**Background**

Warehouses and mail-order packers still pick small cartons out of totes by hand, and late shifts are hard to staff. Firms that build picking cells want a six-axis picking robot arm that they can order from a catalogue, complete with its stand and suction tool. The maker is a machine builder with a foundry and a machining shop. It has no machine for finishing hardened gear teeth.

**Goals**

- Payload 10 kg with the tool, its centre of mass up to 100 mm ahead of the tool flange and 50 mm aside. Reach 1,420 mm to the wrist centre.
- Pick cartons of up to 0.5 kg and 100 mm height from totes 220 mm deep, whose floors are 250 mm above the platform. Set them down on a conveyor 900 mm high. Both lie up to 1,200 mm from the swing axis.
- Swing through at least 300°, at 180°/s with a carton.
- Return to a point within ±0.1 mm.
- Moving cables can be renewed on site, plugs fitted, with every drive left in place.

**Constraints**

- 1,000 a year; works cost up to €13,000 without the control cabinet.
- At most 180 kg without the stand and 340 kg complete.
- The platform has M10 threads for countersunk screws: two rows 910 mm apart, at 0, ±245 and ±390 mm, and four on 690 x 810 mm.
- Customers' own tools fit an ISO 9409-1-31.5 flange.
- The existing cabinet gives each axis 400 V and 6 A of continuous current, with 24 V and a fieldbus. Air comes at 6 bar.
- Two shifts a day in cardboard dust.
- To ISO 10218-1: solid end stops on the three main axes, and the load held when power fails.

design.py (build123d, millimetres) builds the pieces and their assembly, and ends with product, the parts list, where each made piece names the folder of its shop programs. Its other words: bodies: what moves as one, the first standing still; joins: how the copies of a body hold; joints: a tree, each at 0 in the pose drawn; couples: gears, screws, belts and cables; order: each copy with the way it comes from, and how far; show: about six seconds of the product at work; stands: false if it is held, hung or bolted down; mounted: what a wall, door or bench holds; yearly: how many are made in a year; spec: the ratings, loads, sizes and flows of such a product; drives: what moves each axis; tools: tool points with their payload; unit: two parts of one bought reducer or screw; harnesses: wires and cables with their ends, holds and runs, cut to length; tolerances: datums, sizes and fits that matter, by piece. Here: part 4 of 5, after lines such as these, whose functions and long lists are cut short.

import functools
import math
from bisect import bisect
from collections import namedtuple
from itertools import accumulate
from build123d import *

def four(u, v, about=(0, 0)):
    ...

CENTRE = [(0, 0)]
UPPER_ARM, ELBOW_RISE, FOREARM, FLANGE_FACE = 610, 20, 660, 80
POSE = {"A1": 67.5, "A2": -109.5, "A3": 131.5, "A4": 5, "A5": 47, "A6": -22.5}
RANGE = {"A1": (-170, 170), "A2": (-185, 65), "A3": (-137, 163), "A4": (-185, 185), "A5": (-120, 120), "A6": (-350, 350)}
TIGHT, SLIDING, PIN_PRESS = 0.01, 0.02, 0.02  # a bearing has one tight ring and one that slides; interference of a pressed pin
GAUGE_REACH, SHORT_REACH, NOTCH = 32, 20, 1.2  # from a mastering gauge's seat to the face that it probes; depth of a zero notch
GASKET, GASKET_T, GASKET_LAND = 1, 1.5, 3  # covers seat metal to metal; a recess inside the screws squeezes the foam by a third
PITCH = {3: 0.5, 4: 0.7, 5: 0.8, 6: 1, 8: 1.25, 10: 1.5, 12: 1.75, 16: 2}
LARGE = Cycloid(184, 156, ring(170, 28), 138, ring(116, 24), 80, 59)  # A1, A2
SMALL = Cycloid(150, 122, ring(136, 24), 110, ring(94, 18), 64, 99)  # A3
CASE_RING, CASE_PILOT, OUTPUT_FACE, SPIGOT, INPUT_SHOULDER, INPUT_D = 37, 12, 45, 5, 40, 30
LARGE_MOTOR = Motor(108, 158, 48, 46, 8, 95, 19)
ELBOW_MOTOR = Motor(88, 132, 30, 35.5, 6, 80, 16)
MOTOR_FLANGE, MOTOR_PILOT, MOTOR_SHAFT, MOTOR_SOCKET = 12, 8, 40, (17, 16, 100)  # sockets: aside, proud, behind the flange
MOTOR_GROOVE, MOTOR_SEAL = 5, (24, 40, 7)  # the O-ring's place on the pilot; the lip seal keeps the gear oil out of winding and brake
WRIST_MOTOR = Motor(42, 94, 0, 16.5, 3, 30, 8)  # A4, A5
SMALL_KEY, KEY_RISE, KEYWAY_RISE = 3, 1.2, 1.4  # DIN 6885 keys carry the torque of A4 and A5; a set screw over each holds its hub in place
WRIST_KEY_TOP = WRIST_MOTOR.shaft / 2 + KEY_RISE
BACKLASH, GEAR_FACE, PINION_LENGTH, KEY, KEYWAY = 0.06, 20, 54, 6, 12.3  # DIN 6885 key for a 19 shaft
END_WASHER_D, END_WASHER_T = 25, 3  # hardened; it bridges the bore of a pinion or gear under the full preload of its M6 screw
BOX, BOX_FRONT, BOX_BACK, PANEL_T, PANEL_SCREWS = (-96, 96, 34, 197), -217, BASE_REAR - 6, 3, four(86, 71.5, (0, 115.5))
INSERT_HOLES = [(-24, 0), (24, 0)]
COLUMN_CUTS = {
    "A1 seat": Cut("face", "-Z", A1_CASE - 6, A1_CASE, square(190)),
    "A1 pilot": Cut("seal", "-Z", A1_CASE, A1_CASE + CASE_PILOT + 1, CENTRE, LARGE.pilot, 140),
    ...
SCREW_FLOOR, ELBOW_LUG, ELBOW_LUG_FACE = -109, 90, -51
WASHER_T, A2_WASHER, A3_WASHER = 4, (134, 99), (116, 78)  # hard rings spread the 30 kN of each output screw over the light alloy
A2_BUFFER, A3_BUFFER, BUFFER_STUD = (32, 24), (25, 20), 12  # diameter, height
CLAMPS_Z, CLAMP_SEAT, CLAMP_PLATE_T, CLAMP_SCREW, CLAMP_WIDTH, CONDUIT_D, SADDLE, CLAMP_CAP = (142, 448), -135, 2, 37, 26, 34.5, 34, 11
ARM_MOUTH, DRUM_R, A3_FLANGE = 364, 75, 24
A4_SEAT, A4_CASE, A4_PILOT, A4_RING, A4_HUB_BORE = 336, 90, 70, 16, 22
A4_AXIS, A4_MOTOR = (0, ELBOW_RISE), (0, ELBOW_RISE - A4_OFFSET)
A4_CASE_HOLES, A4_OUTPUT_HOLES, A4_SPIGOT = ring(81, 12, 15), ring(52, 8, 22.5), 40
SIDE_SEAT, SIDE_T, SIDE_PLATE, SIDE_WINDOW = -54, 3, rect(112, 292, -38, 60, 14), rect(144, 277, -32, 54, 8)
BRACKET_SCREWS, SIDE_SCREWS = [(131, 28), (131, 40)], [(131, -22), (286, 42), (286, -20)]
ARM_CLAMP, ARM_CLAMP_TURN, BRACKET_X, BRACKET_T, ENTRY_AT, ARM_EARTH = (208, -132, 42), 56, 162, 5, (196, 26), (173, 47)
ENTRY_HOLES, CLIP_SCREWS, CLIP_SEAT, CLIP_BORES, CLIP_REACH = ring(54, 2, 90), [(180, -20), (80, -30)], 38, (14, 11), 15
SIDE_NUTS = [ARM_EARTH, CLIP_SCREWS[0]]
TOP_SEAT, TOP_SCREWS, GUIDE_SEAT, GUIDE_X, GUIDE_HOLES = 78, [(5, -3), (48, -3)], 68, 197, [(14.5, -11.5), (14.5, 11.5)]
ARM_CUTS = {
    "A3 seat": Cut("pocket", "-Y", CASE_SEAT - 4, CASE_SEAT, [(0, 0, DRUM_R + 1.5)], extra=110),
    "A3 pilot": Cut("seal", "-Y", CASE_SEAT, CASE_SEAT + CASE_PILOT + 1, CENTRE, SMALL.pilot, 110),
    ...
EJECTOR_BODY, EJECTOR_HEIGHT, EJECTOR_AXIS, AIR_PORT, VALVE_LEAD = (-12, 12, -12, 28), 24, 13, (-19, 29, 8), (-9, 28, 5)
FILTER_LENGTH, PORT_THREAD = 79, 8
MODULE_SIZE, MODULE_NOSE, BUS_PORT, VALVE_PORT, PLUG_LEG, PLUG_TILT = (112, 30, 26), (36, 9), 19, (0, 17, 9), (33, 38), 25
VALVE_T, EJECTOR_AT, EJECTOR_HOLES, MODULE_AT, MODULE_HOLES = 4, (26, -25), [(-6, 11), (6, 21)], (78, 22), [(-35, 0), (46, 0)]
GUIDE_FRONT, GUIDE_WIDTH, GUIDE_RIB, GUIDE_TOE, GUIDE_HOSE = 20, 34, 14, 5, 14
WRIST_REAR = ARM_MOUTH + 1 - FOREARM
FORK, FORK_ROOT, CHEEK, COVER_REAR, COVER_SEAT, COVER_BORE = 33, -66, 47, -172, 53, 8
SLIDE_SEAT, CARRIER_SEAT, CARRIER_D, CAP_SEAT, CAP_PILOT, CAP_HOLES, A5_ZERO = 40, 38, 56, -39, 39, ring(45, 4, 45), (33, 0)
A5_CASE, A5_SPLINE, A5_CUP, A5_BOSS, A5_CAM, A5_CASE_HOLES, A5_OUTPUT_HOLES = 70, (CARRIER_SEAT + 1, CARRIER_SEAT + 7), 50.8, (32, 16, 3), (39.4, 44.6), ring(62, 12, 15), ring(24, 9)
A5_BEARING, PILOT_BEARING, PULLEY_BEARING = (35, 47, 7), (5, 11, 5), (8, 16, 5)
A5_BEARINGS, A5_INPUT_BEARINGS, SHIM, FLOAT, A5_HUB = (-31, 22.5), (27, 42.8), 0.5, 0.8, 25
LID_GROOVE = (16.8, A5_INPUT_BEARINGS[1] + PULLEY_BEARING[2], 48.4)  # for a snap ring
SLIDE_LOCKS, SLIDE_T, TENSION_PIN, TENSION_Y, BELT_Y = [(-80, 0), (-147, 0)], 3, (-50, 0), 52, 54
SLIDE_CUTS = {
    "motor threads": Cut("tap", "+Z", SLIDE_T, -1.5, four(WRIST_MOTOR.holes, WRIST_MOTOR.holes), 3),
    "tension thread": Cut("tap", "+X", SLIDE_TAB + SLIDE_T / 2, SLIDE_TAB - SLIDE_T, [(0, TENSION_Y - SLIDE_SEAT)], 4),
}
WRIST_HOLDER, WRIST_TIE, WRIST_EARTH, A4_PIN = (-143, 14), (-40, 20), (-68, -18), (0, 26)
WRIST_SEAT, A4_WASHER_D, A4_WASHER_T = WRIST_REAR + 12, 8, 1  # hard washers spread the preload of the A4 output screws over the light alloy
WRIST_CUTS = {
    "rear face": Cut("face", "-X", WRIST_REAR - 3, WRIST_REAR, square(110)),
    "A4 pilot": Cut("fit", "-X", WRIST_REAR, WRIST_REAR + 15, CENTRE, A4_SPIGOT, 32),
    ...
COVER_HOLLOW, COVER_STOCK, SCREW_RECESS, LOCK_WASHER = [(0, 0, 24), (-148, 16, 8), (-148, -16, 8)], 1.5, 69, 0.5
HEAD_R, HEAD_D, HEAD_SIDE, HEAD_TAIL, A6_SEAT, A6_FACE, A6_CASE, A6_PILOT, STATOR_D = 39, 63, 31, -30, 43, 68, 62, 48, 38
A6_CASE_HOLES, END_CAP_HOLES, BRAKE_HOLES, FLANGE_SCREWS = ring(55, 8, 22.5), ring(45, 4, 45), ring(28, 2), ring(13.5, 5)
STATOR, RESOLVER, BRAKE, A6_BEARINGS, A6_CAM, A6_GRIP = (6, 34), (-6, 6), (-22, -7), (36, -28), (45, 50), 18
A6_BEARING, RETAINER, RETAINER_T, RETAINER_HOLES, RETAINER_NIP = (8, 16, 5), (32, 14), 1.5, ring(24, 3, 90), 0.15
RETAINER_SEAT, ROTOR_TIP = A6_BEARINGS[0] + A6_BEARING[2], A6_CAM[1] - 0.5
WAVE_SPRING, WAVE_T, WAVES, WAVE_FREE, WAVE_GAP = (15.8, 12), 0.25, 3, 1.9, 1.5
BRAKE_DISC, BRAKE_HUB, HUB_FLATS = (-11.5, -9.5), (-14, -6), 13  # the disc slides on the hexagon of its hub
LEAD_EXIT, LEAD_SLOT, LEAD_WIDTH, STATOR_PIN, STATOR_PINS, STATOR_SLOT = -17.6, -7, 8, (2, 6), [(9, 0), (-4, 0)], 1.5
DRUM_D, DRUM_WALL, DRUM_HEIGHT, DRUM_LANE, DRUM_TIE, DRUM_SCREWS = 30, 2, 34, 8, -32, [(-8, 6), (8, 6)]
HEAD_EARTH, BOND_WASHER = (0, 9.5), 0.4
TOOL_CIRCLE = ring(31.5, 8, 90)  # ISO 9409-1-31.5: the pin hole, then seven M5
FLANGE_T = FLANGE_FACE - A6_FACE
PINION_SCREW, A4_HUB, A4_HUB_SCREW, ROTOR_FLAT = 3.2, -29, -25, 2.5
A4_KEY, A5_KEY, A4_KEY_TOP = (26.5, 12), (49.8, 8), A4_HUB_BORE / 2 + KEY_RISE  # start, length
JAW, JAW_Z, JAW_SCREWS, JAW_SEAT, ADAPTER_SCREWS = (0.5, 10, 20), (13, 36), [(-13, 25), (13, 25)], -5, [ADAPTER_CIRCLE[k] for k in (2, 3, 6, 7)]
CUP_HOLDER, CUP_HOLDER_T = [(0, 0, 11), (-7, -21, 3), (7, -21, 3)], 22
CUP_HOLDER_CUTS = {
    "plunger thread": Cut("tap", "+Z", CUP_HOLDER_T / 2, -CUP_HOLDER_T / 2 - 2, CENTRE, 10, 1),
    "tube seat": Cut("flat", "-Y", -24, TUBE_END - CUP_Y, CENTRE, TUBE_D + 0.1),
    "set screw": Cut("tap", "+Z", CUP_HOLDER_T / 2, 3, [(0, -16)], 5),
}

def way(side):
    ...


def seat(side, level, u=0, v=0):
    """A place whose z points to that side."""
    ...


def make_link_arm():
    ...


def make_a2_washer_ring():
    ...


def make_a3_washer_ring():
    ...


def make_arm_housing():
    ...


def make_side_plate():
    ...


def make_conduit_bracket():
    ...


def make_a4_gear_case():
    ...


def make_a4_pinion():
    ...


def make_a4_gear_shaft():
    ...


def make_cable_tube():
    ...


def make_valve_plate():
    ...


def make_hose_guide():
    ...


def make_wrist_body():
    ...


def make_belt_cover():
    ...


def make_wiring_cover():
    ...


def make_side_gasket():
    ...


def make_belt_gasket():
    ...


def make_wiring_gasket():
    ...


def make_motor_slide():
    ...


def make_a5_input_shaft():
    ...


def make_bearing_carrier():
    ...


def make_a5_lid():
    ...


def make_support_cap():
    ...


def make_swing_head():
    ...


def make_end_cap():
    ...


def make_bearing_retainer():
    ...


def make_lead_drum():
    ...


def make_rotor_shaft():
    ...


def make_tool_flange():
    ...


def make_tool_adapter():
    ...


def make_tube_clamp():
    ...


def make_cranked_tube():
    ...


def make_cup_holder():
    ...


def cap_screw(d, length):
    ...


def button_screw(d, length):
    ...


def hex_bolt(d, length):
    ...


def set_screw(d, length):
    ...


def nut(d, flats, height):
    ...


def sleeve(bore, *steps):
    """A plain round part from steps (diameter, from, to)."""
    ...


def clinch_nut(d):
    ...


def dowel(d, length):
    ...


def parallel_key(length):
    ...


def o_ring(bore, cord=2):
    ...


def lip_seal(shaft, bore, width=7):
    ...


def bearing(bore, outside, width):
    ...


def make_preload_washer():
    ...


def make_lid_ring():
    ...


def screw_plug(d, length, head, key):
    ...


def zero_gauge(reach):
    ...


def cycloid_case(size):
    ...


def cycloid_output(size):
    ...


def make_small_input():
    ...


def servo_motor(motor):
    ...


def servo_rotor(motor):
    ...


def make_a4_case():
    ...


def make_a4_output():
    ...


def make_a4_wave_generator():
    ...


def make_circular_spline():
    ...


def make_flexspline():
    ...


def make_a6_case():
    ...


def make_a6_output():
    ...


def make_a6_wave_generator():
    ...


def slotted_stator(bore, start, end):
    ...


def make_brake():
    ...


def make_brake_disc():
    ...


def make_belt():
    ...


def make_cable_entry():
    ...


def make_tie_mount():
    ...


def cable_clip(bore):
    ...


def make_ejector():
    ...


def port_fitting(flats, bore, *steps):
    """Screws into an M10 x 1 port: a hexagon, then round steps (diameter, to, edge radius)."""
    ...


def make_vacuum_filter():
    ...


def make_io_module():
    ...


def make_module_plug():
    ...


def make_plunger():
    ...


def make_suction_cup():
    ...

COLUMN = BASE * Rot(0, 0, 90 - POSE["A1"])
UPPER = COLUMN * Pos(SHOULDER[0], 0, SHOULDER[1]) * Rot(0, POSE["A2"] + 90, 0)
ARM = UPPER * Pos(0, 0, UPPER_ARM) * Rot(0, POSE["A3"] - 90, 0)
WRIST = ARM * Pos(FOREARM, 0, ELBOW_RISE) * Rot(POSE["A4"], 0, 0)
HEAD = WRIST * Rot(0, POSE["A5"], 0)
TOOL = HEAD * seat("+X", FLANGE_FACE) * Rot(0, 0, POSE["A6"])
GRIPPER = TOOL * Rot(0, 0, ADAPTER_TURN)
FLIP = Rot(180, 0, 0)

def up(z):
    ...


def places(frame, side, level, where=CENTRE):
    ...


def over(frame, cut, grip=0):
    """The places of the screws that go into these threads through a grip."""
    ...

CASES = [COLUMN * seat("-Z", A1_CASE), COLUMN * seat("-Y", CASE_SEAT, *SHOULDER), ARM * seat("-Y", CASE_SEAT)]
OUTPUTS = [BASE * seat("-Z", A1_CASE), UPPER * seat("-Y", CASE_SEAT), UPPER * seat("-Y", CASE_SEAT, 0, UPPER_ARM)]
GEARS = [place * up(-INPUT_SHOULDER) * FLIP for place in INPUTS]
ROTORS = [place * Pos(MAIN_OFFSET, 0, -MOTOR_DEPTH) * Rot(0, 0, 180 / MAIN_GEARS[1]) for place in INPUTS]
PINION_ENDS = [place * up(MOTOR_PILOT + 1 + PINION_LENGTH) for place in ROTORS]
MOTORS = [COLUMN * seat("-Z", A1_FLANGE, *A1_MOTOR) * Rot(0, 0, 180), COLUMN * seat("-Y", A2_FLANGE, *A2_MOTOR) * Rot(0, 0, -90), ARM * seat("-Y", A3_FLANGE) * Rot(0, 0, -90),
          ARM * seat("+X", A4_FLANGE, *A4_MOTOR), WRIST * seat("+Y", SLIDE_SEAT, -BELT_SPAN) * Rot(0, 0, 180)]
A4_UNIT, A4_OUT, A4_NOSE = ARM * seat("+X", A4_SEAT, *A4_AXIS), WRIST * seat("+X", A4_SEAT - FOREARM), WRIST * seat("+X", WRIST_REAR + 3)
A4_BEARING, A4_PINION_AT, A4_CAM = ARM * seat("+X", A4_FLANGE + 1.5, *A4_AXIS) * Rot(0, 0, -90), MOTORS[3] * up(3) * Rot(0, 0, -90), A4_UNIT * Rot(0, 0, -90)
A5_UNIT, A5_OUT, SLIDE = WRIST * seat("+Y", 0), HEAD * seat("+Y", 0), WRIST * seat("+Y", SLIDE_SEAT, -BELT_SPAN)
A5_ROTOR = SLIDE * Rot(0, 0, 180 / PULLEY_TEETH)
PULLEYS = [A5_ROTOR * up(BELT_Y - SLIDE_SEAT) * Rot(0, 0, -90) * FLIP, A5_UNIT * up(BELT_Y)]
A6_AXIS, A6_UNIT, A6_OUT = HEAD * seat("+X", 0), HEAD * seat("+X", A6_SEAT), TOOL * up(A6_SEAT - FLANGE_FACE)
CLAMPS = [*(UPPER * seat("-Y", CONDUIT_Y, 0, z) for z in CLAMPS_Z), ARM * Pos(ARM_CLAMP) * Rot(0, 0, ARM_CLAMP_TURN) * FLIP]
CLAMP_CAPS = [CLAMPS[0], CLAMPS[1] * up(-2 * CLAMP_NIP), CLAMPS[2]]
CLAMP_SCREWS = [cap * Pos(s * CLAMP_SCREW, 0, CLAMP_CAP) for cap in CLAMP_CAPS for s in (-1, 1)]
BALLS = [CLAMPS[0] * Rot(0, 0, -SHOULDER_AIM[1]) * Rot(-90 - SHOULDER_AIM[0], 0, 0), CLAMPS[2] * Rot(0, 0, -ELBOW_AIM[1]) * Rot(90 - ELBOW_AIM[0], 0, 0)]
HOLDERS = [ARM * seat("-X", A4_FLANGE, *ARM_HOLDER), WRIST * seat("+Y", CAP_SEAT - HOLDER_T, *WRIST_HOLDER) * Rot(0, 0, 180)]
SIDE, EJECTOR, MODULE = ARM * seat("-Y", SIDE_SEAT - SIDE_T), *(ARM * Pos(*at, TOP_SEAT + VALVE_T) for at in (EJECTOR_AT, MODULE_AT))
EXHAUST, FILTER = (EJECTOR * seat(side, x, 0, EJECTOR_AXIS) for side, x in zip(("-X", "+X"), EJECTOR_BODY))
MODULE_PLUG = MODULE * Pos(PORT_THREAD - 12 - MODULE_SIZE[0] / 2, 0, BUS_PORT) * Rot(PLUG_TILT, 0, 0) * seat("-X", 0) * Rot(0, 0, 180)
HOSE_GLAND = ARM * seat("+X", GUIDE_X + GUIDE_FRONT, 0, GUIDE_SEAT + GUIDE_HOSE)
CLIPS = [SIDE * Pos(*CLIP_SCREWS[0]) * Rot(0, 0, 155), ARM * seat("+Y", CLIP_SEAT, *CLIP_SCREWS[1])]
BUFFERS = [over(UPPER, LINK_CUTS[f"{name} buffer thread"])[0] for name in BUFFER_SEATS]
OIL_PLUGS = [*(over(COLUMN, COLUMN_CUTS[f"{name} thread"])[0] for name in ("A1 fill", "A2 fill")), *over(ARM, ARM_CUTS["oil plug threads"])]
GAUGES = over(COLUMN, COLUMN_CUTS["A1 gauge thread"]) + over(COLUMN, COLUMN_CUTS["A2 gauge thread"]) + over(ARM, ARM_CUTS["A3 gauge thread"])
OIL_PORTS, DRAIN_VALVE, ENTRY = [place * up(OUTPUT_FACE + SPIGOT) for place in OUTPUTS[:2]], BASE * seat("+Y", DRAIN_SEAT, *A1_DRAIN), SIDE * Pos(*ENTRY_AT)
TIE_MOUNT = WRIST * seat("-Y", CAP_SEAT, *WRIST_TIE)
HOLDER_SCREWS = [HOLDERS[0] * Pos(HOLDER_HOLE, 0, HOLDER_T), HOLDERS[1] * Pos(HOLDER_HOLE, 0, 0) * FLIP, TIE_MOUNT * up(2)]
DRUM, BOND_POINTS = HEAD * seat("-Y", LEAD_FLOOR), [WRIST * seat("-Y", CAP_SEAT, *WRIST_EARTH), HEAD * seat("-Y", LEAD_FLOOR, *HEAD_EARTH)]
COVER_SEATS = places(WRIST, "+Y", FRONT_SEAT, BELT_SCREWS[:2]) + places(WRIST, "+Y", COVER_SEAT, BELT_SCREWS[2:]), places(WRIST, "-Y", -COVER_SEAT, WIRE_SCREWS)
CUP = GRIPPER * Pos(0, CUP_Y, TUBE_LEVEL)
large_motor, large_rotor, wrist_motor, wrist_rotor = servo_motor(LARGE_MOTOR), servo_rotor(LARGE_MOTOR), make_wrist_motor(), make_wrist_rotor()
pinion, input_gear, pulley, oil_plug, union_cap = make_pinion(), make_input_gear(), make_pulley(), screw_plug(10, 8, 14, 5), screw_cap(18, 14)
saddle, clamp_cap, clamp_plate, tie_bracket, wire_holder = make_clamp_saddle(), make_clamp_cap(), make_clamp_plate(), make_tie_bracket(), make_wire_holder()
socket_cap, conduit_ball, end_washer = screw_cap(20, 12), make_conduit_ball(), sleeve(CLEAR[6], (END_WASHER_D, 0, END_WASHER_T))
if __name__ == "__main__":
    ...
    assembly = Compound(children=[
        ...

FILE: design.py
        UPPER * seat("-Y", SCREW_FLOOR) * make_a2_washer_ring(),  # A2 washer ring-1
        *[p * cap_screw(8, 50) for p in places(UPPER, "-Y", SCREW_FLOOR - WASHER_T, LARGE.output_holes)],  # A2 output screw
        *[p * input_gear for p in GEARS],  # Input gear
        *[p * up(GEAR_FACE) * end_washer for p in GEARS],  # Gear washer
        *[p * up(GEAR_FACE + END_WASHER_T) * cap_screw(6, 16) for p in GEARS],  # Gear screw, thread lock
        *[p * large_motor for p in MOTORS[:2]],  # Main motor
        *[p * large_rotor for p in ROTORS],  # Main rotor
        *[p * up(MOTOR_PILOT) * FLIP * lip_seal(*MOTOR_SEAL) for p in MOTORS[:2]],  # Motor lip seal
        *[p * up(MOTOR_GROOVE) * o_ring(LARGE_MOTOR.pilot - 3) for p in MOTORS[:2]],  # Main motor O-ring
        *[p * FLIP * pinion for p in PINION_ENDS],  # Pinion
        *[p * end_washer for p in PINION_ENDS],  # Pinion washer
        *[p * up(END_WASHER_T) * cap_screw(6, 40) for p in PINION_ENDS],  # Pinion screw
        *[p * cap_screw(8, 25) for axis in ("A1", "A2") for p in over(COLUMN, COLUMN_CUTS[f"{axis} motor threads"], MOTOR_FLANGE)],  # Main motor screw
        *[p * oil_plug for p in OIL_PLUGS],  # Oil plug
        over(COLUMN, COLUMN_CUTS["A2 drain thread"])[0] * screw_plug(16, 12, 21, 8),  # A2 drain plug-1
        OIL_PORTS[1] * set_screw(10, 8),  # Output plug-1
        *[p * zero_gauge(GAUGE_REACH) for p in GAUGES],  # Zero gauge
        UPPER * make_link_arm(),  # Link arm-1
        *[p * sleeve(0, (8, -BUFFER_STUD, 0), (A2_BUFFER[0], 0, A2_BUFFER[1])) for p in BUFFERS[:2]],  # Stop buffer
        *[p * sleeve(0, (8, -BUFFER_STUD, 0), (A3_BUFFER[0], 0, A3_BUFFER[1])) for p in BUFFERS[2:]],  # A3 stop buffer
        *[p * up(-SADDLE - CLAMP_PLATE_T) * clamp_plate for p in CLAMPS[:2]],  # Clamp plate
        *[p * FLIP * saddle for p in CLAMPS],  # Clamp saddle
        *[p * conduit_ball for p in BALLS],  # Conduit ball
        *[p * clamp_cap for p in CLAMP_CAPS],  # Clamp cap
        *[p * cap_screw(5, 55) for p in CLAMP_SCREWS[:4]],  # Clamp screw
        *[p * cap_screw(5, 50) for p in CLAMP_SCREWS[4:]],  # Arm clamp screw
        ARM * make_arm_housing(),  # Arm housing-1
        CASES[2] * cycloid_case(SMALL),  # A3 reducer case-1
        OUTPUTS[2] * cycloid_output(SMALL),  # A3 reducer output-1
        CASES[2] * make_small_input(),  # A3 reducer input-1
        CASES[2] * up(CASE_RING - 7) * lip_seal(SMALL.output, SMALL.output + 12),  # A3 lip seal-1
        CASES[2] * up(-CASE_PILOT / 2) * o_ring(SMALL.pilot - 3),  # A3 reducer O-ring-1
        ARM * seat("+Y", 0) * lip_seal(INPUT_D, 47),  # A3 input seal-1
        *[p * cap_screw(6, 50) for p in places(CASES[2], "+Z", CASE_RING, SMALL.case_holes)],  # A3 case screw
        UPPER * seat("-Y", SCREW_FLOOR, 0, UPPER_ARM) * make_a3_washer_ring(),  # A3 washer ring-1
        *[p * cap_screw(8, 50) for p in places(UPPER * up(UPPER_ARM), "-Y", SCREW_FLOOR - WASHER_T, SMALL.output_holes)],  # A3 output screw
        MOTORS[2] * servo_motor(ELBOW_MOTOR),  # A3 motor-1
        ARM * seat("-Y", A3_FLANGE) * servo_rotor(ELBOW_MOTOR),  # A3 rotor-1
        MOTORS[2] * up(MOTOR_GROOVE) * o_ring(ELBOW_MOTOR.pilot - 3),  # A3 motor O-ring-1
        *[p * cap_screw(6, 25) for p in over(ARM, ARM_CUTS["A3 motor threads"], MOTOR_FLANGE)],  # A3 motor screw
        ARM * make_a4_gear_case(),  # A4 gear case-1
        *[p * cap_screw(3, 14) for p in over(ARM, ARM_CUTS["gear case holes"])],  # Gear case screw
        *[p * wrist_motor for p in MOTORS[3:]],  # Wrist motor
        *[p * wrist_rotor for p in (MOTORS[3], A5_ROTOR)],  # Wrist rotor
        *[p * cap_screw(3, 10) for motor in MOTORS[3:] for p in places(motor, "-Z", -5, four(WRIST_MOTOR.holes, WRIST_MOTOR.holes))],  # Wrist motor screw
        A4_PINION_AT * make_a4_pinion(),  # A4 pinion-1
        A4_PINION_AT * seat("+X", WRIST_KEY_TOP + 4, 0, PINION_SCREW) * set_screw(3, 4),  # Pinion set screw-1
        A4_BEARING * make_a4_gear_shaft(),  # A4 gear shaft-1
        A4_BEARING * seat("+X", A4_KEY_TOP - SMALL_KEY, 0, A4_KEY[0]) * parallel_key(A4_KEY[1]),  # A4 key-1
        A4_BEARING * bearing(20, 32, 7)[0],  # A4 bearing inner-1
        A4_BEARING * bearing(20, 32, 7)[1],  # A4 bearing outer-1
        A4_UNIT * make_a4_case(),  # A4 reducer case-1
        A4_OUT * make_a4_output(),  # A4 reducer output-1
        A4_CAM * make_a4_wave_generator(),  # A4 wave generator-1
        A4_CAM * seat("+X", A4_KEY_TOP + 5, 0, A4_HUB_SCREW) * set_screw(4, 5),  # Hub set screw-1
        *[p * cap_screw(4, 25) for p in places(A4_UNIT, "+Z", A4_RING, A4_CASE_HOLES)],  # A4 case screw
        ARM * seat("+X", ARM_MOUTH - 7.5, *A4_AXIS) * lip_seal(A4_PILOT, A4_CASE + 2),  # A4 lip seal-1
        over(ARM, ARM_CUTS["A4 gauge thread"])[0] * zero_gauge(SHORT_REACH),  # A4 zero gauge-1
        A4_NOSE * make_cable_tube(),  # Cable tube-1
        A4_NOSE * sleeve(13.96, (28, 0, 0.4)),  # Tube ring-1
        *[p * wire_holder for p in HOLDERS],  # Wire holder
        *[p * cap_screw(3, 6) for p in HOLDER_SCREWS],  # Holder screw
        SIDE * up(-SIDE_T - (GASKET + GASKET_T) / 2) * make_side_gasket(),  # Side gasket-1
        SIDE * up(-SIDE_T) * make_side_plate(),  # Side plate-1
        *[p * clinch_nut(5) for p in places(SIDE, "-Z", -SIDE_T, SIDE_NUTS)],  # Side plate nut
        *[p * button_screw(5, 12) for p in places(SIDE, "+Z", 0, SIDE_SCREWS)],  # Side plate screw, thread lock
        ENTRY * make_cable_entry(),  # Cable entry-1
        *[p * cap_screw(3, 6) for p in places(ENTRY, "+Z", 3, ENTRY_HOLES)],  # Entry screw
        CLIPS[0] * cable_clip(CLIP_BORES[0]),  # Large cable clip-1
        CLIPS[1] * cable_clip(CLIP_BORES[1]),  # Small cable clip-1
        *[p * up(2) * button_screw(5, 8) for p in CLIPS],  # Clip screw
        ARM * make_conduit_bracket(),  # Conduit bracket-1
        *[p * cap_screw(5, 16) for p in places(SIDE, "+Z", BRACKET_T, BRACKET_SCREWS)],  # Bracket screw
        ARM * up(TOP_SEAT) * make_valve_plate(),  # Valve plate-1
        *[p * button_screw(5, 12) for p in over(ARM, ARM_CUTS["valve plate threads"], VALVE_T)],  # Valve plate screw, thread lock
        EJECTOR * make_ejector(),  # Vacuum ejector-1
        EXHAUST * port_fitting(17, 0, (21, 11, 0.8), (20, 54, 3)),  # Silencer-1
        FILTER * make_vacuum_filter(),  # Vacuum filter-1
        FILTER * up(FILTER_LENGTH) * port_fitting(12, 4, (10, 11, 1)),  # Hose union-1
        *[p * cap_screw(4, 25) for p in places(EJECTOR, "+Z", EJECTOR_HEIGHT - 3, EJECTOR_HOLES)],  # Ejector screw
        MODULE * make_io_module(),  # IO module-1
        MODULE_PLUG * make_module_plug(),  # Module plug-1
        *[p * cap_screw(4, 12) for p in places(MODULE, "+Z", 8, MODULE_HOLES)],  # Module screw
        ARM * Pos(GUIDE_X, 0, GUIDE_SEAT) * make_hose_guide(),  # Hose guide-1
        HOSE_GLAND * port_fitting(13, 6, (11, 8, 0.5), (14, 20, 3.5)),  # Hose gland-1

        *[p * cap_screw(4, 12) for p in over(ARM, ARM_CUTS["hose guide threads"], GUIDE_TOE)],  # Guide screw
        WRIST * make_wrist_body(),  # Wrist body-1
        WRIST * seat("+X", WRIST_REAR - 6, *A4_PIN) * dowel(4, 12),  # Wrist pin-1
        *[p * sleeve(4.3, (A4_WASHER_D, 0, A4_WASHER_T)) for p in places(WRIST, "+X", WRIST_SEAT, A4_OUTPUT_HOLES)],  # A4 output washer
        *[p * cap_screw(4, 20) for p in places(WRIST, "+X", WRIST_SEAT + A4_WASHER_T, A4_OUTPUT_HOLES)],  # A4 output screw
        WRIST * seat("-X", FORK_ROOT - 0.5) * sleeve(0, (62.3, 0, 7)),  # Sealing cap-1
        A5_UNIT * make_bearing_carrier(),  # Bearing carrier-1
        A5_UNIT * up(A5_BEARINGS[0] - SHIM) * sleeve(35.1, (38.5, 0, SHIM)),  # A5 shim-1
        A5_UNIT * make_circular_spline(),  # A5 reducer case-1
        A5_OUT * make_flexspline(),  # A5 reducer output-1
        A5_UNIT * sleeve(A5_HUB, (A5_CUP - 1.26, *A5_CAM)),  # A5 wave generator-1
        A5_UNIT * make_a5_input_shaft(),  # A5 input shaft-1
        A5_UNIT * seat("+X", WRIST_KEY_TOP - SMALL_KEY, 0, A5_KEY[0]) * parallel_key(A5_KEY[1]),  # A5 key-1
        A5_UNIT * up(A5_INPUT_BEARINGS[0]) * bearing(*PILOT_BEARING)[0],  # Pilot bearing inner-1
        A5_UNIT * up(A5_INPUT_BEARINGS[0]) * bearing(*PILOT_BEARING)[1],  # Pilot bearing outer-1
        A5_UNIT * up(A5_INPUT_BEARINGS[1]) * bearing(*PULLEY_BEARING)[0],  # Pulley bearing inner-1
        A5_UNIT * up(A5_INPUT_BEARINGS[1]) * bearing(*PULLEY_BEARING)[1],  # Pulley bearing outer-1
        A5_UNIT * make_a5_lid(),  # A5 lid-1
        A5_UNIT * up(LID_GROOVE[2]) * make_lid_ring(),  # Lid ring-1
        A5_UNIT * up(LID_GROOVE[1]) * sleeve(8.1, (10, 0, 2)),  # Pulley spacer-1
        *[p * cap_screw(3, 14) for p in places(A5_UNIT, "+Z", CHEEK, A5_CASE_HOLES)],  # A5 case screw
        *[p * cap_screw(4, 10) for p in places(A5_OUT, "+Z", HEAD_SIDE + A5_BOSS[2], A5_OUTPUT_HOLES)],  # A5 output screw
        SLIDE * make_motor_slide(),  # Motor slide-1
        *[p * sleeve(3.2, (7, 0, 0.5)) for p in over(WRIST, WRIST_CUTS["slide threads"], SLIDE_T)],  # Slide washer
        *[p * cap_screw(3, 10) for p in over(WRIST, WRIST_CUTS["slide threads"], SLIDE_T + 0.5)],  # Slide screw
        WRIST * seat("+Y", FORK, *TENSION_PIN) * dowel(6, 24),  # Tension pin-1
        WRIST * seat("-X", TENSION_PIN[0] - 3 - 16, TENSION_Y) * hex_bolt(4, 16),  # Tension screw-1
        over(SLIDE, SLIDE_CUTS["tension thread"])[0] * nut(4, 7, 3.2),  # Tension lock nut-1
        *[p * pulley for p in PULLEYS],  # Pulley
        *[p * seat("+X", WRIST_KEY_TOP + 5) * set_screw(3, 5) for p in PULLEYS],  # Pulley set screw
        PULLEYS[1] * make_belt(),  # Toothed belt-1
        WRIST * seat("-Y", CAP_SEAT) * make_support_cap(),  # Support cap-1
        *[p * button_screw(3, 8) for p in places(WRIST, "-Y", CAP_SEAT - 3, CAP_HOLES)],  # Support cap screw
        *[A5_UNIT * up(y) * bearing(*A5_BEARING)[0] for y in A5_BEARINGS],  # A5 bearing inner
        *[A5_UNIT * up(y) * bearing(*A5_BEARING)[1] for y in A5_BEARINGS],  # A5 bearing outer
        TIE_MOUNT * make_tie_mount(),  # Tie mount-1
        WRIST * seat("+Y", CHEEK - GASKET / 4) * make_belt_gasket(),  # Belt gasket-1
        WRIST * seat("-Y", GASKET / 4 - CHEEK) * make_wiring_gasket(),  # Wiring gasket-1
        WRIST * make_belt_cover(),  # Belt cover-1
        WRIST * FLIP * make_wiring_cover(),  # Wiring cover-1
        WRIST * seat("-Y", -COVER_SEAT, *A5_ZERO) * set_screw(5, 6),  # Zero hole plug-1
        *[p * sleeve(4.3, (7, 0, LOCK_WASHER)) for p in COVER_SEATS[0] + COVER_SEATS[1]],  # Cover lock washer
        *[p * up(LOCK_WASHER) * cap_screw(4, 14) for p in COVER_SEATS[0]],  # Belt cover screw
        *[p * up(LOCK_WASHER) * cap_screw(4, 14) for p in COVER_SEATS[1]],  # Wiring cover screw
        HEAD * make_swing_head(),  # Swing head-1
        *[p * dowel(*STATOR_PIN) for p in places(HEAD, "-Y", STATOR_SLOT - 0.3 - STATOR_D / 2, STATOR_PINS)],  # Stator pin
        DRUM * make_lead_drum(),  # Lead drum-1
        *[p * button_screw(3, 6) for p in places(DRUM, "+Z", DRUM_WALL, DRUM_SCREWS)],  # Drum screw
        *[p * sleeve(3.2, (6, 0, BOND_WASHER)) for p in BOND_POINTS],  # Wrist earth washer
        *[p * up(BOND_WASHER) * button_screw(3, 6) for p in BOND_POINTS],  # Wrist earth screw
        A6_AXIS * slotted_stator(23, *STATOR),  # A6 stator-1
        A6_AXIS * sleeve(12.04, (22, STATOR[0] + 4, STATOR[1] - 4)),  # A6 rotor-1
        A6_AXIS * slotted_stator(21, *RESOLVER),  # A6 resolver stator-1
        A6_AXIS * sleeve(10.04, (20, *RESOLVER)),  # A6 resolver rotor-1
        A6_AXIS * make_brake(),  # A6 brake-1
        A6_AXIS * make_brake_disc(),  # A6 brake disc-1
        A6_AXIS * up(BRAKE_HUB[0]) * nut(10 - PIN_PRESS, HUB_FLATS, BRAKE_HUB[1] - BRAKE_HUB[0]),  # A6 brake hub-1
        A6_AXIS * make_rotor_shaft(),  # Rotor shaft-1
        *[A6_AXIS * up(x) * bearing(*A6_BEARING)[0] for x in A6_BEARINGS],  # A6 bearing inner
        *[A6_AXIS * up(x) * bearing(*A6_BEARING)[1] for x in A6_BEARINGS],  # A6 bearing outer
        HEAD * seat("-X", A6_BEARINGS[1] + (WAVE_FREE - WAVE_GAP) / 2) * make_preload_washer(),  # Preload washer-1
        A6_AXIS * up(RETAINER_SEAT) * make_bearing_retainer(),  # Bearing retainer-1
        *[p * button_screw(3, 8) for p in places(HEAD, "+X", RETAINER_SEAT + RETAINER_T, RETAINER_HOLES)],  # Retainer screw
        HEAD * seat("-X", HEAD_TAIL) * make_end_cap(),  # End cap-1
        *[p * button_screw(3, 10) for p in places(HEAD, "-X", HEAD_TAIL - 4, END_CAP_HOLES)],  # End cap screw
        *[p * button_screw(3, 16) for p in places(HEAD, "-X", HEAD_TAIL - 4, BRAKE_HOLES)],  # Brake screw
        A6_UNIT * make_a6_case(),  # A6 reducer case-1
        A6_OUT * make_a6_output(),  # A6 reducer output-1
        A6_AXIS * make_a6_wave_generator(),  # A6 wave generator-1
        A6_AXIS * up(A6_CAM[1]) * sleeve(3.2, (9, 0, 0.8)),  # Rotor washer-1
        A6_AXIS * up(A6_CAM[1] + 0.8) * cap_screw(3, 8),  # Rotor screw-1
        *[p * cap_screw(3, 25) for p in places(A6_UNIT, "+Z", A6_GRIP, A6_CASE_HOLES)],  # A6 case screw
        TOOL * up(-FLANGE_T) * make_tool_flange(),  # Tool flange-1
        *[p * cap_screw(3, 10) for p in places(TOOL, "+Z", 3 - FLANGE_T, FLANGE_SCREWS)],  # Flange screw
        TOOL * Pos(*TOOL_CIRCLE[0], 2.5 - 20) * dowel(5, 20),  # Flange pin-1
        GRIPPER * make_tool_adapter(),  # Tool adapter-1
        *[p * cap_screw(5, 12) for p in places(GRIPPER, "+Z", 6, ADAPTER_SCREWS)],  # Adapter screw
        GRIPPER * make_tube_clamp(),  # Tube clamp-1
        *[p * cap_screw(5, 16) for p in places(GRIPPER, "-X", JAW_SEAT, JAW_SCREWS)],  # Tube clamp screw
        GRIPPER * make_cranked_tube(),  # Cranked tube-1
        CUP * make_cup_holder(),  # Cup holder-1
        over(CUP, CUP_HOLDER_CUTS["set screw"])[0] * set_screw(5, 5),  # Holder set screw-1
        CUP * make_plunger(),  # Spring plunger-1
        CUP * up(58) * make_suction_cup(),  # Suction cup-1
    ])


# ================================================================ product
def point(frame, x=0, y=0, z=0):
    return [round(c, 3) for c in (frame * Pos(x, y, z)).position]


def heading(frame, x=0, y=0, z=0):
    return [round(c, 6) for c in ((frame * Pos(x, y, z)).position - frame.position).normalized()]


def every(name, last, first=1):
    return [f"{name}-{k}" for k in range(first, last + 1)]


def one(*names, copy=1):
    return [f"{name}-{copy}" for name in names]


def made(material, finish, *names):
    return {name: {"folder": name.lower().replace(" ", "_"), "material": material, "finish": finish} for name in names}


def bought(article, *names, **words):
    return {name: {"bought": article, **words} for name in names}


def threads(d, z0, z1, where=CENTRE, male=False, pitch=None):
    return [{"male": male, "d": d, "pitch": pitch or PITCH[d], "from": [u, v, z0], "to": [u, v, z1]} for u, v in where]


def put(copies, frame=None, side="+Z", travel=80):
    """A step of the assembly: the copies come from that side of the frame."""
    copies = [copies] if isinstance(copies, str) else copies
    return {"put": copies, "from": heading(frame, *way(side)), "travel": travel} if frame is not None else {"put": copies}


def lead_in(copies, frame, *moves):
    """A step of several straight moves, listed from the place outward."""
    return {"put": copies, "path": [[round(a - b, 3) for a, b in zip(point(frame, *move), point(frame))] for move in moves]}


def group(name, *steps):
    return {"group": name, "steps": list(steps)}


def hinge(name, on, moves, frame, side="+Z"):
    limits = {"range": [end - POSE[name] for end in RANGE[name]]} if name in RANGE else {}
    return {"name": name, "type": "hinge", "on": on, "moves": moves, "at": point(frame), "axis": heading(frame, *way(side)), **limits}


WHITE, BLACK, GREY, MOTOR_BLACK = "#e6e1da paint", "#1c1c1e paint", "#d2d0cc paint", "#2b3138 paint"
MAIN_REDUCER = "cycloidal reducer 59:1, 184 mm, 600 N m rated, 1500 N m peak, with angular-contact main bearings"
A3_REDUCER = "cycloidal reducer 99:1, 150 mm, 245 N m rated, 610 N m peak, with angular-contact main bearings"
A4_REDUCER = "hollow-shaft strain wave reducer size 20, 50:1, with crossed-roller bearing, keyed input hub and zero notch"
A5_REDUCER = "short-cup strain wave component set size 20, 100:1, 70 x 14, 28 N m rated, 57 N m peak"
A6_REDUCER = "short-cup strain wave reducer size 17, 50:1, 62 x 26.5, with crossed-roller bearing and lip seal"
MAIN_SERVO = "AC servo motor 2 kW 400 V, 5.5 N m, 4500 rpm, with oil-tight flange for a shaft seal, resolver and 24 V brake 9 N m"
A3_SERVO = "AC servo motor 1 kW 400 V, 2.4 N m, 4500 rpm, with resolver and 24 V brake 4 N m"
WRIST_SERVO = "AC servo motor 200 W 400 V, 0.42 N m, 6000 rpm, with keyed shaft, shaft seal, resolver and 24 V brake 0.5 N m"
A6_SERVO = "frameless servo motor kit 38 x 28, 100 W 400 V, 0.3 N m, potted stator with locating slot, flying leads and temperature sensor, magnet rotor"
A6_BRAKE = "spring-applied brake 24 V 5 W, 0.35 N m, with hexagon hub"
MOTOR_CONNECTOR = "heavy-duty connector 500 V, 40 poles, housing, contact insert for mounting from behind, and locking hood"  # modules of 20 x 16 A 500 V and 12 x 10 A 250 V, and 8 earths
PORT_STUD = threads(10, 0, -PORT_THREAD, male=True, pitch=1)

# The foundry ages the light castings to T6 and relieves the iron ones of stress; neither has a step of its own
# Screws of the reducers' outputs and of the large reducers are class 12.9; those of the covers, slide and motors 10.9; the others 8.8. All ball bearings are sealed, 2RS.
PIECES = {
    **made("mild steel S235", GREY, "Floor plate", "Pedestal foot", "Pedestal post", "Pedestal top"),
    **made("ductile iron", BLACK, "Base"),
    **made("ductile iron", WHITE, "Rotating column"),
    **made("aluminium A356", WHITE, "Link arm", "Arm housing", "Wrist body", "Belt cover", "Wiring cover", "Swing head"),
    **made("aluminium A356", BLACK, "Connector housing"),
    **made("steel DC01", BLACK, "Base cover", "Connector panel", "Cable guard"),
    **made("steel DC01", "zinc steel", "Tie bracket", "Clamp plate", "Side plate", "Wire holder", "Motor slide", "Bearing retainer"),
    **made("mild steel S235", "zinc steel", "Conduit bracket", "Valve plate"),
    **made("wear steel 450 HB", WHITE, "A2 washer ring", "A3 washer ring"),
    **made("case-hardening steel 16MnCr5", "steel", "Pinion", "Input gear", "A4 pinion", "A4 gear shaft"),
    **made("alloy steel 42CrMo4", "steel", "Rotor shaft", "A5 input shaft"),
    **made("alloy steel 42CrMo4", "blackened steel", "Stop block", "Support cap", "Bearing carrier", "A5 lid", "Tool flange"),
    **made("aluminium 6061-T6", "aluminium", "A4 gear case", "Tool adapter", "Tube clamp", "Cup holder"),
    **made("aluminium 6061-T6", WHITE, "End cap", "Hose guide"),
    **made("stainless steel 304", "stainless steel", "Cranked tube"),
    **made("acetal (POM)", "white plastic", "Cable tube", "Lead drum"),
    **made("PA6-GF30", "black plastic", "Clamp saddle", "Clamp cap"),
    **made("foam", "light grey foam", "Belt gasket", "Wiring gasket", "Side gasket"),
    **made("rubber NBR", "black rubber", "Panel gasket", "Cable seal", "Cable seal tongue"),
    **made("FR4", "green", "Resolver board", "Memory board"),
    **bought(MAIN_REDUCER, "Main reducer case", material="steel", finish=WHITE, grams=3300),
    **bought(MAIN_REDUCER, "Main reducer output", material="steel", grams=5600, threads=threads(8, OUTPUT_FACE, OUTPUT_FACE - 18, LARGE.output_holes) + threads(10, OUTPUT_FACE + SPIGOT, OUTPUT_FACE - SPIGOT, pitch=1)),
    **bought(MAIN_REDUCER, "Main reducer input", material="steel", grams=420, threads=threads(6, -59, -42)),
    **bought(A3_REDUCER, "A3 reducer case", material="steel", finish=WHITE, grams=2100),
    **bought(A3_REDUCER, "A3 reducer output", material="steel", grams=3400, threads=threads(8, OUTPUT_FACE, OUTPUT_FACE - 18, SMALL.output_holes)),
    **bought(A3_REDUCER, "A3 reducer input", material="steel", grams=340),
    **bought(A4_REDUCER, "A4 reducer case", material="steel", grams=520),
    **bought(A4_REDUCER, "A4 reducer output", material="steel", grams=760, threads=threads(4, 29, 18, A4_OUTPUT_HOLES)),
    **bought(A4_REDUCER, "A4 wave generator", material="steel", grams=190, threads=[{"male": False, "d": 4, "pitch": PITCH[4], "from": [A4_KEY_TOP, 0, A4_HUB_SCREW], "to": [17.5, 0, A4_HUB_SCREW]}]),
    **bought(A5_REDUCER, "A5 reducer case", material="steel", grams=80),
    **bought(A5_REDUCER, "A5 reducer output", material="steel", grams=25),
    **bought(A5_REDUCER, "A5 wave generator", material="steel", grams=50),
    **bought(A6_REDUCER, "A6 reducer case", material="steel", finish=WHITE, grams=260),
    **bought(A6_REDUCER, "A6 reducer output", material="steel", grams=150, threads=threads(3, 22.5, 16, FLANGE_SCREWS)),
    **bought(A6_REDUCER, "A6 wave generator", material="steel", grams=50),
    **bought(MAIN_SERVO, "Main motor", material="aluminium", finish=MOTOR_BLACK, grams=6400),
    **bought(MAIN_SERVO, "Main rotor", material="steel", grams=2000, threads=threads(6, MOTOR_SHAFT, MOTOR_SHAFT - 19)),
    **bought(A3_SERVO, "A3 motor", material="aluminium", finish=MOTOR_BLACK, grams=3600),
    **bought(A3_SERVO, "A3 rotor", material="steel", grams=1050),
    **bought(WRIST_SERVO, "Wrist motor", material="aluminium", finish=MOTOR_BLACK, grams=600),
    **bought(WRIST_SERVO, "Wrist rotor", material="steel", grams=150),
    **bought(A6_SERVO, "A6 stator", material="steel", finish="copper", grams=125),
    **bought(A6_SERVO, "A6 rotor", material="steel", grams=45),
    **bought("frameless resolver size 15, stator with locating slot and potted leads", "A6 resolver stator", material="steel", grams=50),
    **bought("frameless resolver size 15, rotor", "A6 resolver rotor", material="steel", grams=20),
    **bought(A6_BRAKE, "A6 brake", material="steel", grams=80, threads=threads(3, BRAKE[0], BRAKE[0] + 6, BRAKE_HOLES)),
    **bought(A6_BRAKE, "A6 brake disc", material="steel", grams=9),
    **bought(A6_BRAKE, "A6 brake hub", material="steel", grams=4),
    **bought("BEARING 6804", "A4 bearing inner", "A4 bearing outer"),
    **bought("BEARING 688", "A6 bearing inner", "A6 bearing outer", "Pulley bearing inner", "Pulley bearing outer"),
    **bought("BEARING 685", "Pilot bearing inner", "Pilot bearing outer"),
    **bought("sealed angular-contact ball bearing 71807 AC 2RS P5, 35 x 47 x 7", "A5 bearing inner", "A5 bearing outer", material="steel", grams=14),
    **bought("bearing shim 35 x 38.5 x 0.5, chosen 0.1 thicker than the measured gap for 400 N of preload", "A5 shim", material="steel", grams=0.8),
    **bought("flat-wire snap ring for a 16 bore, 1.4 x 0.5", "Lid ring", material="spring steel", grams=0.3, flexible=True),
    **bought("spacer ring 8 x 10 x 2", "Pulley spacer", material="steel", grams=0.4),
    **bought("toothed belt 6 AT5/325, 5 mm pitch, steel cord", "Toothed belt", material="rubber", finish="black rubber", grams=7),
    **bought("timing pulley AT5, 20 teeth, one flange, bore 8 H7 with 3 mm keyway, tapped M3", "Pulley", material="aluminium", grams=14,
             threads=[{"male": False, "d": 3, "pitch": PITCH[3], "from": [WRIST_KEY_TOP, 0, 0], "to": [14, 0, 0]}]),
    **bought("radial lip seal 138 x 150 x 7", "Main lip seal", material="rubber FKM", grams=25),
    **bought("radial lip seal 110 x 122 x 7", "A3 lip seal", material="rubber FKM", grams=20),
    **bought("radial lip seal 30 x 47 x 7", "A3 input seal", material="rubber FKM", grams=9),
    **bought("radial lip seal 24 x 40 x 7", "Motor lip seal", material="rubber FKM", grams=7),
    **bought("radial lip seal 70 x 92 x 7", "A4 lip seal", material="rubber FKM", grams=22),
    **bought(f"ORING {LARGE.pilot - 3}x2", "Main reducer O-ring"),
    **bought(f"ORING {SMALL.pilot - 3}x2", "A3 reducer O-ring"),
    **bought(f"ORING {LARGE_MOTOR.pilot - 3}x2", "Main motor O-ring"),
    **bought(f"ORING {ELBOW_MOTOR.pilot - 3}x2", "A3 motor O-ring"),
    **bought("magnetic screw plug DIN 908 M10x1 with seal", "Oil plug", material="steel", finish=WHITE, grams=8, threads=threads(10, 0, -8, male=True, pitch=1)),
    **bought("magnetic screw plug DIN 908 M16x1.5 with seal", "A2 drain plug", material="steel", finish=WHITE, grams=25, threads=threads(16, 0, -12, male=True, pitch=1.5)),
    **bought("screw plug DIN 906 M10x1", "Output plug", material="steel", grams=4, threads=threads(10, 0, -8, male=True, pitch=1)),
    **bought("straight hose union M10x1 for 8 mm hose", "Drain nipple", material="brass", grams=18, threads=threads(10, 0, -8, male=True, pitch=1)),
    **bought("oil drain valve M12x1.5 with cap and union for 8 mm hose", "Drain valve", material="brass", finish="nickel", grams=32, threads=threads(12, 0, -10, male=True, pitch=1.5)),
    **bought("mastering gauge cartridge M6 with sprung feeler pin and cap", "Zero gauge", material="steel", grams=8, threads=threads(6, 0, -8, male=True)),
    **bought("short mastering gauge cartridge M6 with sprung feeler pin and cap", "A4 zero gauge", material="steel", grams=7, threads=threads(6, 0, -8, male=True)),
    **bought("polyurethane stop buffer 32 x 24, 92 Shore A, with M8 stud", "Stop buffer", material="TPU", finish="#d8d4c8 plastic", grams=34, threads=threads(8, 0, -BUFFER_STUD, male=True)),
    **bought("polyurethane stop buffer 25 x 20, 92 Shore A, with M8 stud", "A3 stop buffer", material="TPU", finish="#d8d4c8 plastic", grams=20, threads=threads(8, 0, -BUFFER_STUD, male=True)),
    **bought("polyurethane buffer sleeve 19.5 x 32 x 32, 92 Shore A", "A1 buffer", material="TPU", finish="black rubber", grams=19),
    **bought("clip-on brush strip, polyamide", "Brush strip", material="PA6", finish="black plastic", grams=25),
    **bought("split rubber grommet for 34.5 conduit", "Conduit grommet", material="rubber NBR", finish="black rubber", grams=26),
    **bought("split rubber ball sleeve 52, 90 Shore A, for 34.5 corrugated conduit", "Conduit ball", material="rubber NBR", finish="black rubber", grams=38),
    **bought("push-in rubber grommet, 7 cable, 12 hole", "Cable grommet", material="rubber NBR", finish="black rubber", grams=1),
    **bought("P-clip DIN 3016, 14 mm", "Large cable clip", material="steel", finish="zinc steel", grams=8),
    **bought("P-clip DIN 3016, 11 mm", "Small cable clip", material="steel", finish="zinc steel", grams=7),
    **bought("rubber-coated sealing cap 62 x 7", "Sealing cap", material="rubber NBR", finish="dark grey rubber", grams=24),  # a steel cup whose thin rubber skin takes the 0.3 oversize; drawn solid
    **bought("swivel lifting ring M12", "Lifting ring", material="steel", finish="zinc steel", grams=220, threads=threads(12, 0, -21, male=True)),
    **bought("sensor junction box, 2 ports", "Junction box", material="aluminium", finish="#9a9690 paint", grams=260),
    **bought(MOTOR_CONNECTOR, "Motor inlet", material="aluminium", grams=35),
    **bought(MOTOR_CONNECTOR, "Inlet insert", material="PA6", finish="black plastic", grams=55, threads=threads(3, -PANEL_T, -11, INSERT_HOLES)),
    **bought(MOTOR_CONNECTOR, "Motor plug", material="aluminium", finish="aluminium", grams=240),
    **bought("M23 panel socket, 6 poles", "Data socket", material="brass", finish="black plastic", grams=50, threads=threads(20, 0, -9, male=True, pitch=1.5) + threads(23, 12, 22, male=True, pitch=1)),
    **bought("M23 cable plug, 6 poles", "Data plug", material="brass", finish="nickel", grams=110, threads=threads(23, 0, 10, pitch=1)),
    **bought("M17 rear-mounting panel socket, 8 poles", "Bus socket", material="brass", finish="nickel", grams=40, threads=threads(20, 6, -PANEL_T, male=True, pitch=1.5) + threads(17, 12, 22, male=True, pitch=1)),
    **bought("M17 cable plug, 8 poles", "Bus plug", material="brass", finish="nickel", grams=50, threads=threads(17, 0, 10, pitch=1)),
    **bought("M12 panel socket, 5 poles", "Service socket", material="brass", finish="nickel", grams=22, threads=threads(16, 0, -9, male=True, pitch=1.5) + threads(12, 14, 22, male=True, pitch=1)),
    **bought("metal protective cap M12x1", "Probe socket cap", material="brass", finish="nickel", grams=18, threads=threads(12, 0, 8, pitch=1)),
    **bought("plastic protective cap M12x1", "Service socket cap", material="PA6", finish="black plastic", grams=2.5, threads=threads(12, 0, 8, pitch=1)),
    **bought("push-in bulkhead reducing union, 8 to 6 mm hose", "Air union", material="brass", finish="nickel", grams=28, threads=threads(16, 0, -9, male=True, pitch=1.5)),
    **bought("bulkhead union with M14x1 nose", "Spare union", material="brass", finish="nickel", grams=28, threads=threads(16, 0, -9, male=True, pitch=1.5) + threads(14, 18, 26, male=True, pitch=1)),
    **bought("screw cap M14x1", "Union cap", material="brass", finish="nickel", grams=12, threads=threads(14, 0, 8, pitch=1)),
    **bought("blanking plug M20x1.5", "Blanking plug", material="PA6", finish="black plastic", grams=5, threads=threads(20, 0, -9, male=True, pitch=1.5)),
    **bought("blanking plug M20x1.5 with wide flange", "Wide blanking plug", material="PA6", finish="black plastic", grams=6, threads=threads(20, 0, -9, male=True, pitch=1.5)),
    **bought("lock nut M20x1.5", "Large lock nut", material="brass", grams=5, threads=threads(20, 0, 3, pitch=1.5)),
    **bought("lock nut M16x1.5", "Small lock nut", material="brass", grams=3, threads=threads(16, 0, 3, pitch=1.5)),
    **bought("split cable entry IP65 with strain-relief grommets, 6 ways", "Cable entry", material="PA6", finish="black plastic", grams=16),
    **bought("screw-on cable tie mount", "Tie mount", material="PA6", finish="white plastic", grams=0.4),
    **bought("vacuum ejector 6 bar with 24 V valve that is open without current, and vacuum switch", "Vacuum ejector", material="aluminium", finish=WHITE, grams=60,
             threads=[{"male": False, "d": 10, "pitch": 1, "from": [x, 0, EJECTOR_AXIS], "to": [x - math.copysign(PORT_THREAD + 1, x), 0, EJECTOR_AXIS]} for x in EJECTOR_BODY[:2]]),
    **bought("exhaust silencer M10x1", "Silencer", material="HDPE", finish="white plastic", grams=12, threads=PORT_STUD),
    **bought("in-line vacuum filter M10x1", "Vacuum filter", material="PA6", finish="black plastic", grams=20,
             threads=PORT_STUD + threads(10, FILTER_LENGTH, FILTER_LENGTH - PORT_THREAD - 1, pitch=1)),
    **bought("straight hose union M10x1 for 6 mm hose", "Hose union", material="brass", grams=11, threads=PORT_STUD),
    **bought("gland M10x1 for 6 mm hose", "Hose gland", material="PA6", finish="white plastic", grams=3, threads=PORT_STUD),
    **bought("fieldbus I/O module IP67, 24 V", "IO module", material="PBT-GF30", finish="#2b3138 plastic", grams=160,
             threads=[{"male": True, "d": 12, "pitch": 1, "from": [-MODULE_SIZE[0] / 2 - 2, 0, BUS_PORT], "to": [-MODULE_SIZE[0] / 2 - 12, 0, BUS_PORT]}]),
    **bought("M12 angled cable plug, 4 poles", "Module plug", material="PA6", finish="black plastic", grams=22, threads=threads(12, 0, PORT_THREAD, pitch=1)),
    **bought("spring plunger M10x1, 20 stroke, with M8 end and push-in elbow", "Spring plunger", material="brass", finish="nickel", grams=45,
             threads=threads(10, -CUP_HOLDER_T / 2, 16, male=True, pitch=1) + threads(8, 58, 66, male=True)),
    **bought("bell suction cup 50 mm, 17 high, 46 inside the lip, with moulded-in M8 nipple", "Suction cup", material="silicone", finish="#12a06a rubber", grams=8, threads=threads(8, 0, 8)),
    **bought("DIN 6798 A serrated lock washer M5", "Earth lock washer", material="steel", grams=0.2),
    **bought("DIN 6798 A serrated lock washer M3", "Wrist earth washer", material="steel", grams=0.05),
    **bought("ribbed lock washer 4.3 x 7 x 0.5", "Cover lock washer", material="steel", finish="blackened steel", grams=0.1),
    **bought("push-on retaining ring for a 14 shaft", "Tube ring", material="spring steel", grams=1.2),
    **bought("flat-sided (diamond) locating pin 8 m6 x 24, hardened", "Diamond pin", material="steel", grams=7),
    **bought("wave spring washer for a 16 bearing, 12 x 15.8 x 0.25, 3 waves, 1.9 free, 40 N at 1.5", "Preload washer", material="spring steel", grams=0.17, flexible=True),
    **bought("hardened shaft-end washer 6.6 x 25 x 3, 45 HRC", "Gear washer", "Pinion washer", material="steel", grams=11),
    **bought("hardened washer 4.3 x 8 x 1, 45 HRC", "A4 output washer", material="steel", grams=0.3),
    **bought("DIN 9021 washer M3, 9 x 0.8", "Rotor washer", material="steel", grams=0.35),
    **bought("ISO7089 M3", "Slide washer"), **bought("ISO7089 M8", "Earth washer"), **bought("ISO7089 M12", "Pedestal washer"), **bought("ISO7089 M16", "Base washer"),
    **bought("ISO4017 M4x16", "Tension screw"), **bought("ISO4017 M8x10", "Earth bolt"), **bought("ISO4017 M12x35", "Pedestal bolt"), **bought("ISO4017 M16x40", "Base bolt"),
    **bought("ISO2338 4x12", "Wrist pin"), **bought("ISO2338 5x20", "Flange pin"), **bought("ISO2338 6x24", "Tension pin"), **bought("ISO2338 8x24", "Base pin"), **bought("ISO2338 20x60", "A1 stop pin"),
    **bought("ISO4026 M3x4", "Pinion set screw"), **bought("ISO4026 M3x5", "Pulley set screw"), **bought("ISO4026 M4x5", "Hub set screw"), **bought("ISO4026 M5x5", "Holder set screw"),
    **bought("ISO4026 M5x6", "Zero hole plug", finish=WHITE), **bought("ISO2338 2x6", "Stator pin"),
    **bought("parallel key DIN 6885 A 3 x 3 x 12", "A4 key", material="steel", grams=0.8), **bought("parallel key DIN 6885 A 3 x 3 x 8", "A5 key", material="steel", grams=0.5),
    **bought("ISO4032 M4", "Tension lock nut"), **bought("ISO4032 M12", "Lifting ring nut"), **bought("CLINCH M4", "Inlet nut"), **bought("CLINCH M5", "Earth nut", "Side plate nut"),
    **bought("ISO7380 M3x6", "Drum screw", "Wrist earth screw"), **bought("ISO7380 M3x8", "Support cap screw", "Retainer screw"),
    **bought("ISO7380 M3x10", "End cap screw"), **bought("ISO7380 M3x16", "Brake screw"), **bought("ISO7380 M6x8", "Base cover screw", "Ledge screw"),
    **bought("ISO7380 M5x8", "Earth screw", "Clip screw", "Housing top screw"), **bought("ISO7380 M5x10", "Junction box screw", "Tie bracket screw", "Guard screw"),
    **bought("ISO7380 M5x12", "Panel screw", "Side plate screw, thread lock", "Valve plate screw, thread lock"),
    **bought("ISO4762 M3x6", "Holder screw", "Entry screw"), **bought("ISO4762 M3x8", "Rotor screw"),
    **bought("ISO4762 M3x10", "Board screw", "Wrist motor screw", "Slide screw", "Flange screw"), **bought("ISO4762 M3x14", "A5 case screw", "Gear case screw", "Insert screw"), **bought("ISO4762 M3x25", "A6 case screw"),
    **bought("ISO4762 M4x10", "Inlet screw", "A5 output screw"), **bought("ISO4762 M4x12", "Module screw", "Guide screw"), **bought("ISO4762 M4x14", "Belt cover screw", "Wiring cover screw", finish="blackened steel"),
    **bought("ISO4762 M4x20", "A4 output screw"), **bought("ISO4762 M4x25", "A4 case screw", "Ejector screw"),
    **bought("ISO4762 M5x12", "Adapter screw"), **bought("ISO4762 M5x50", "Arm clamp screw"), **bought("ISO4762 M5x55", "Clamp screw"),
    **bought("ISO4762 M5x16", "Bracket screw", "Tube clamp screw", finish="blackened steel"),
    **bought("ISO4762 M6x16", "Housing screw", "Gear screw, thread lock"), **bought("ISO4762 M6x25", "A3 motor screw"), **bought("ISO4762 M6x40", "Pinion screw"),
    **bought("ISO4762 M6x50", "Main case screw", "A3 case screw", finish=WHITE), **bought("ISO4762 M8x25", "Main motor screw", finish="zinc steel"),
    **bought("ISO4762 M8x35", "A1 output screw", finish=WHITE), **bought("ISO4762 M8x50", "A2 output screw", "A3 output screw", finish=WHITE),
    **bought("ISO4762 M6x70", "Stop block screw"),
}

BODIES = {
    "base": ["Base-1"],
    "column": [*one("Rotating column", "Cable guard", "A1 buffer", "A1 stop pin", "Conduit grommet", "A2 drain plug"), "Tie bracket-2", *every("Tie bracket screw", 4, 3),
               *one("Earth lock washer", "Earth screw", copy=3),
               *(copy for name in ("Guard screw", "Main reducer case", "Main lip seal", "Main reducer O-ring", "Main motor", "Motor lip seal", "Main motor O-ring", "Oil plug", "Zero gauge") for copy in every(name, 2)),
               *every("Main case screw", 56), *every("Main motor screw", 8)],
    **{f"A{k} input": one("Main reducer input", "Input gear", "Gear washer", "Gear screw, thread lock", copy=k) for k in (1, 2)},
    **{f"A{k} rotor": one("Main rotor", "Pinion", "Pinion washer", "Pinion screw", copy=k) for k in (1, 2)},
    "link arm": [*one("Link arm", "A3 reducer output", "Output plug", "A2 washer ring", "A3 washer ring", "Conduit ball"), "Main reducer output-2", *every("A2 output screw", 24), *every("A3 output screw", 18),
                 *every("Stop buffer", 2), *every("A3 stop buffer", 2), *every("Clamp plate", 2), *every("Clamp saddle", 2), *every("Clamp cap", 2), *every("Clamp screw", 4)],
    "arm": [*one("Arm housing", "A3 reducer case", "A3 lip seal", "A3 reducer O-ring", "A3 input seal", "A3 motor", "A3 motor O-ring", "A4 gear case", "Wrist motor", "A4 bearing outer",
                 "A4 reducer case", "A4 lip seal", "Wire holder", "Holder screw", "Side plate", "Cable entry", "Conduit bracket", "Valve plate", "Vacuum ejector", "Silencer", "IO module", "Hose guide",
                 "Side gasket", "Large cable clip", "Small cable clip", "A4 zero gauge", "Vacuum filter", "Hose union", "Hose gland", "Module plug"), "Zero gauge-3", "Conduit ball-2", *every("Gear case screw", 4),
            *(copy for name in ("Arm clamp screw", "Side plate nut", "Entry screw", "Clip screw", "Bracket screw", "Valve plate screw, thread lock", "Ejector screw", "Module screw", "Guide screw") for copy in every(name, 2)),
            "Clamp saddle-3", "Clamp cap-3", "Earth lock washer-2", "Earth screw-2", *every("Oil plug", 4, 3), *every("A3 case screw", 24), *every("A3 motor screw", 4),
            *every("Wrist motor screw", 4), *every("A4 case screw", 12), *every("Side plate screw, thread lock", 3)],
    "A3 rotor": one("A3 rotor", "A3 reducer input"),
    "A4 rotor": one("Wrist rotor", "A4 pinion", "Pinion set screw"),
    "A4 input": one("A4 gear shaft", "A4 key", "A4 bearing inner", "A4 wave generator", "Hub set screw"),
    "wrist": [*one("Wrist body", "A4 reducer output", "Cable tube", "Tube ring", "Sealing cap", "A5 reducer case", "Motor slide", "Tension pin", "Tension screw", "Tension lock nut", "Toothed belt", "Support cap", "A5 bearing inner",
                   "Tie mount", "Belt gasket", "Wiring gasket", "Belt cover", "Wiring cover", "Wrist pin", "Bearing carrier", "A5 shim", "A5 lid", "Lid ring", "Pulley bearing outer"), "A5 bearing outer-2", *every("Slide washer", 2),
              "Wrist motor-2", "Wire holder-2", *every("Holder screw", 3, 2), *every("Wrist motor screw", 8, 5), *every("A4 output washer", 8), *every("A4 output screw", 8), *every("A5 case screw", 12), *every("Slide screw", 2),
              *one("Wrist earth washer", "Wrist earth screw", "Zero hole plug"), *every("Support cap screw", 4), *every("Cover lock washer", 15), *every("Belt cover screw", 9), *every("Wiring cover screw", 6)],
    "A5 rotor": ["Wrist rotor-2", "Pulley-1", "Pulley set screw-1"],
    "A5 input": [*one("A5 wave generator", "A5 input shaft", "A5 key", "Pulley spacer", "Pilot bearing inner", "Pulley bearing inner"), "Pulley-2", "Pulley set screw-2"],
    "head": [*one("Swing head", "A5 reducer output", "A5 bearing outer", "A6 stator", "A6 resolver stator", "A6 brake", "Preload washer", "End cap", "A6 reducer case", "Pilot bearing outer"), *every("A5 output screw", 9),
             *one("A5 bearing inner", "Wrist earth washer", "Wrist earth screw", copy=2), *one("Lead drum", "Bearing retainer"), *every("Drum screw", 2), *every("Stator pin", 2), *every("Retainer screw", 3),
             *every("A6 bearing outer", 2), *every("End cap screw", 4), *every("Brake screw", 2), *every("A6 case screw", 8)],
    "A6 rotor": [*one("Rotor shaft", "A6 rotor", "A6 resolver rotor", "A6 brake disc", "A6 brake hub", "A6 wave generator", "Rotor washer", "Rotor screw"), *every("A6 bearing inner", 2)],
    "tool": [*one("Tool flange", "A6 reducer output", "Flange pin", "Tool adapter", "Tube clamp", "Cranked tube", "Cup holder", "Holder set screw", "Spring plunger", "Suction cup"),
             *every("Flange screw", 5), *every("Adapter screw", 4), *every("Tube clamp screw", 2)],
}
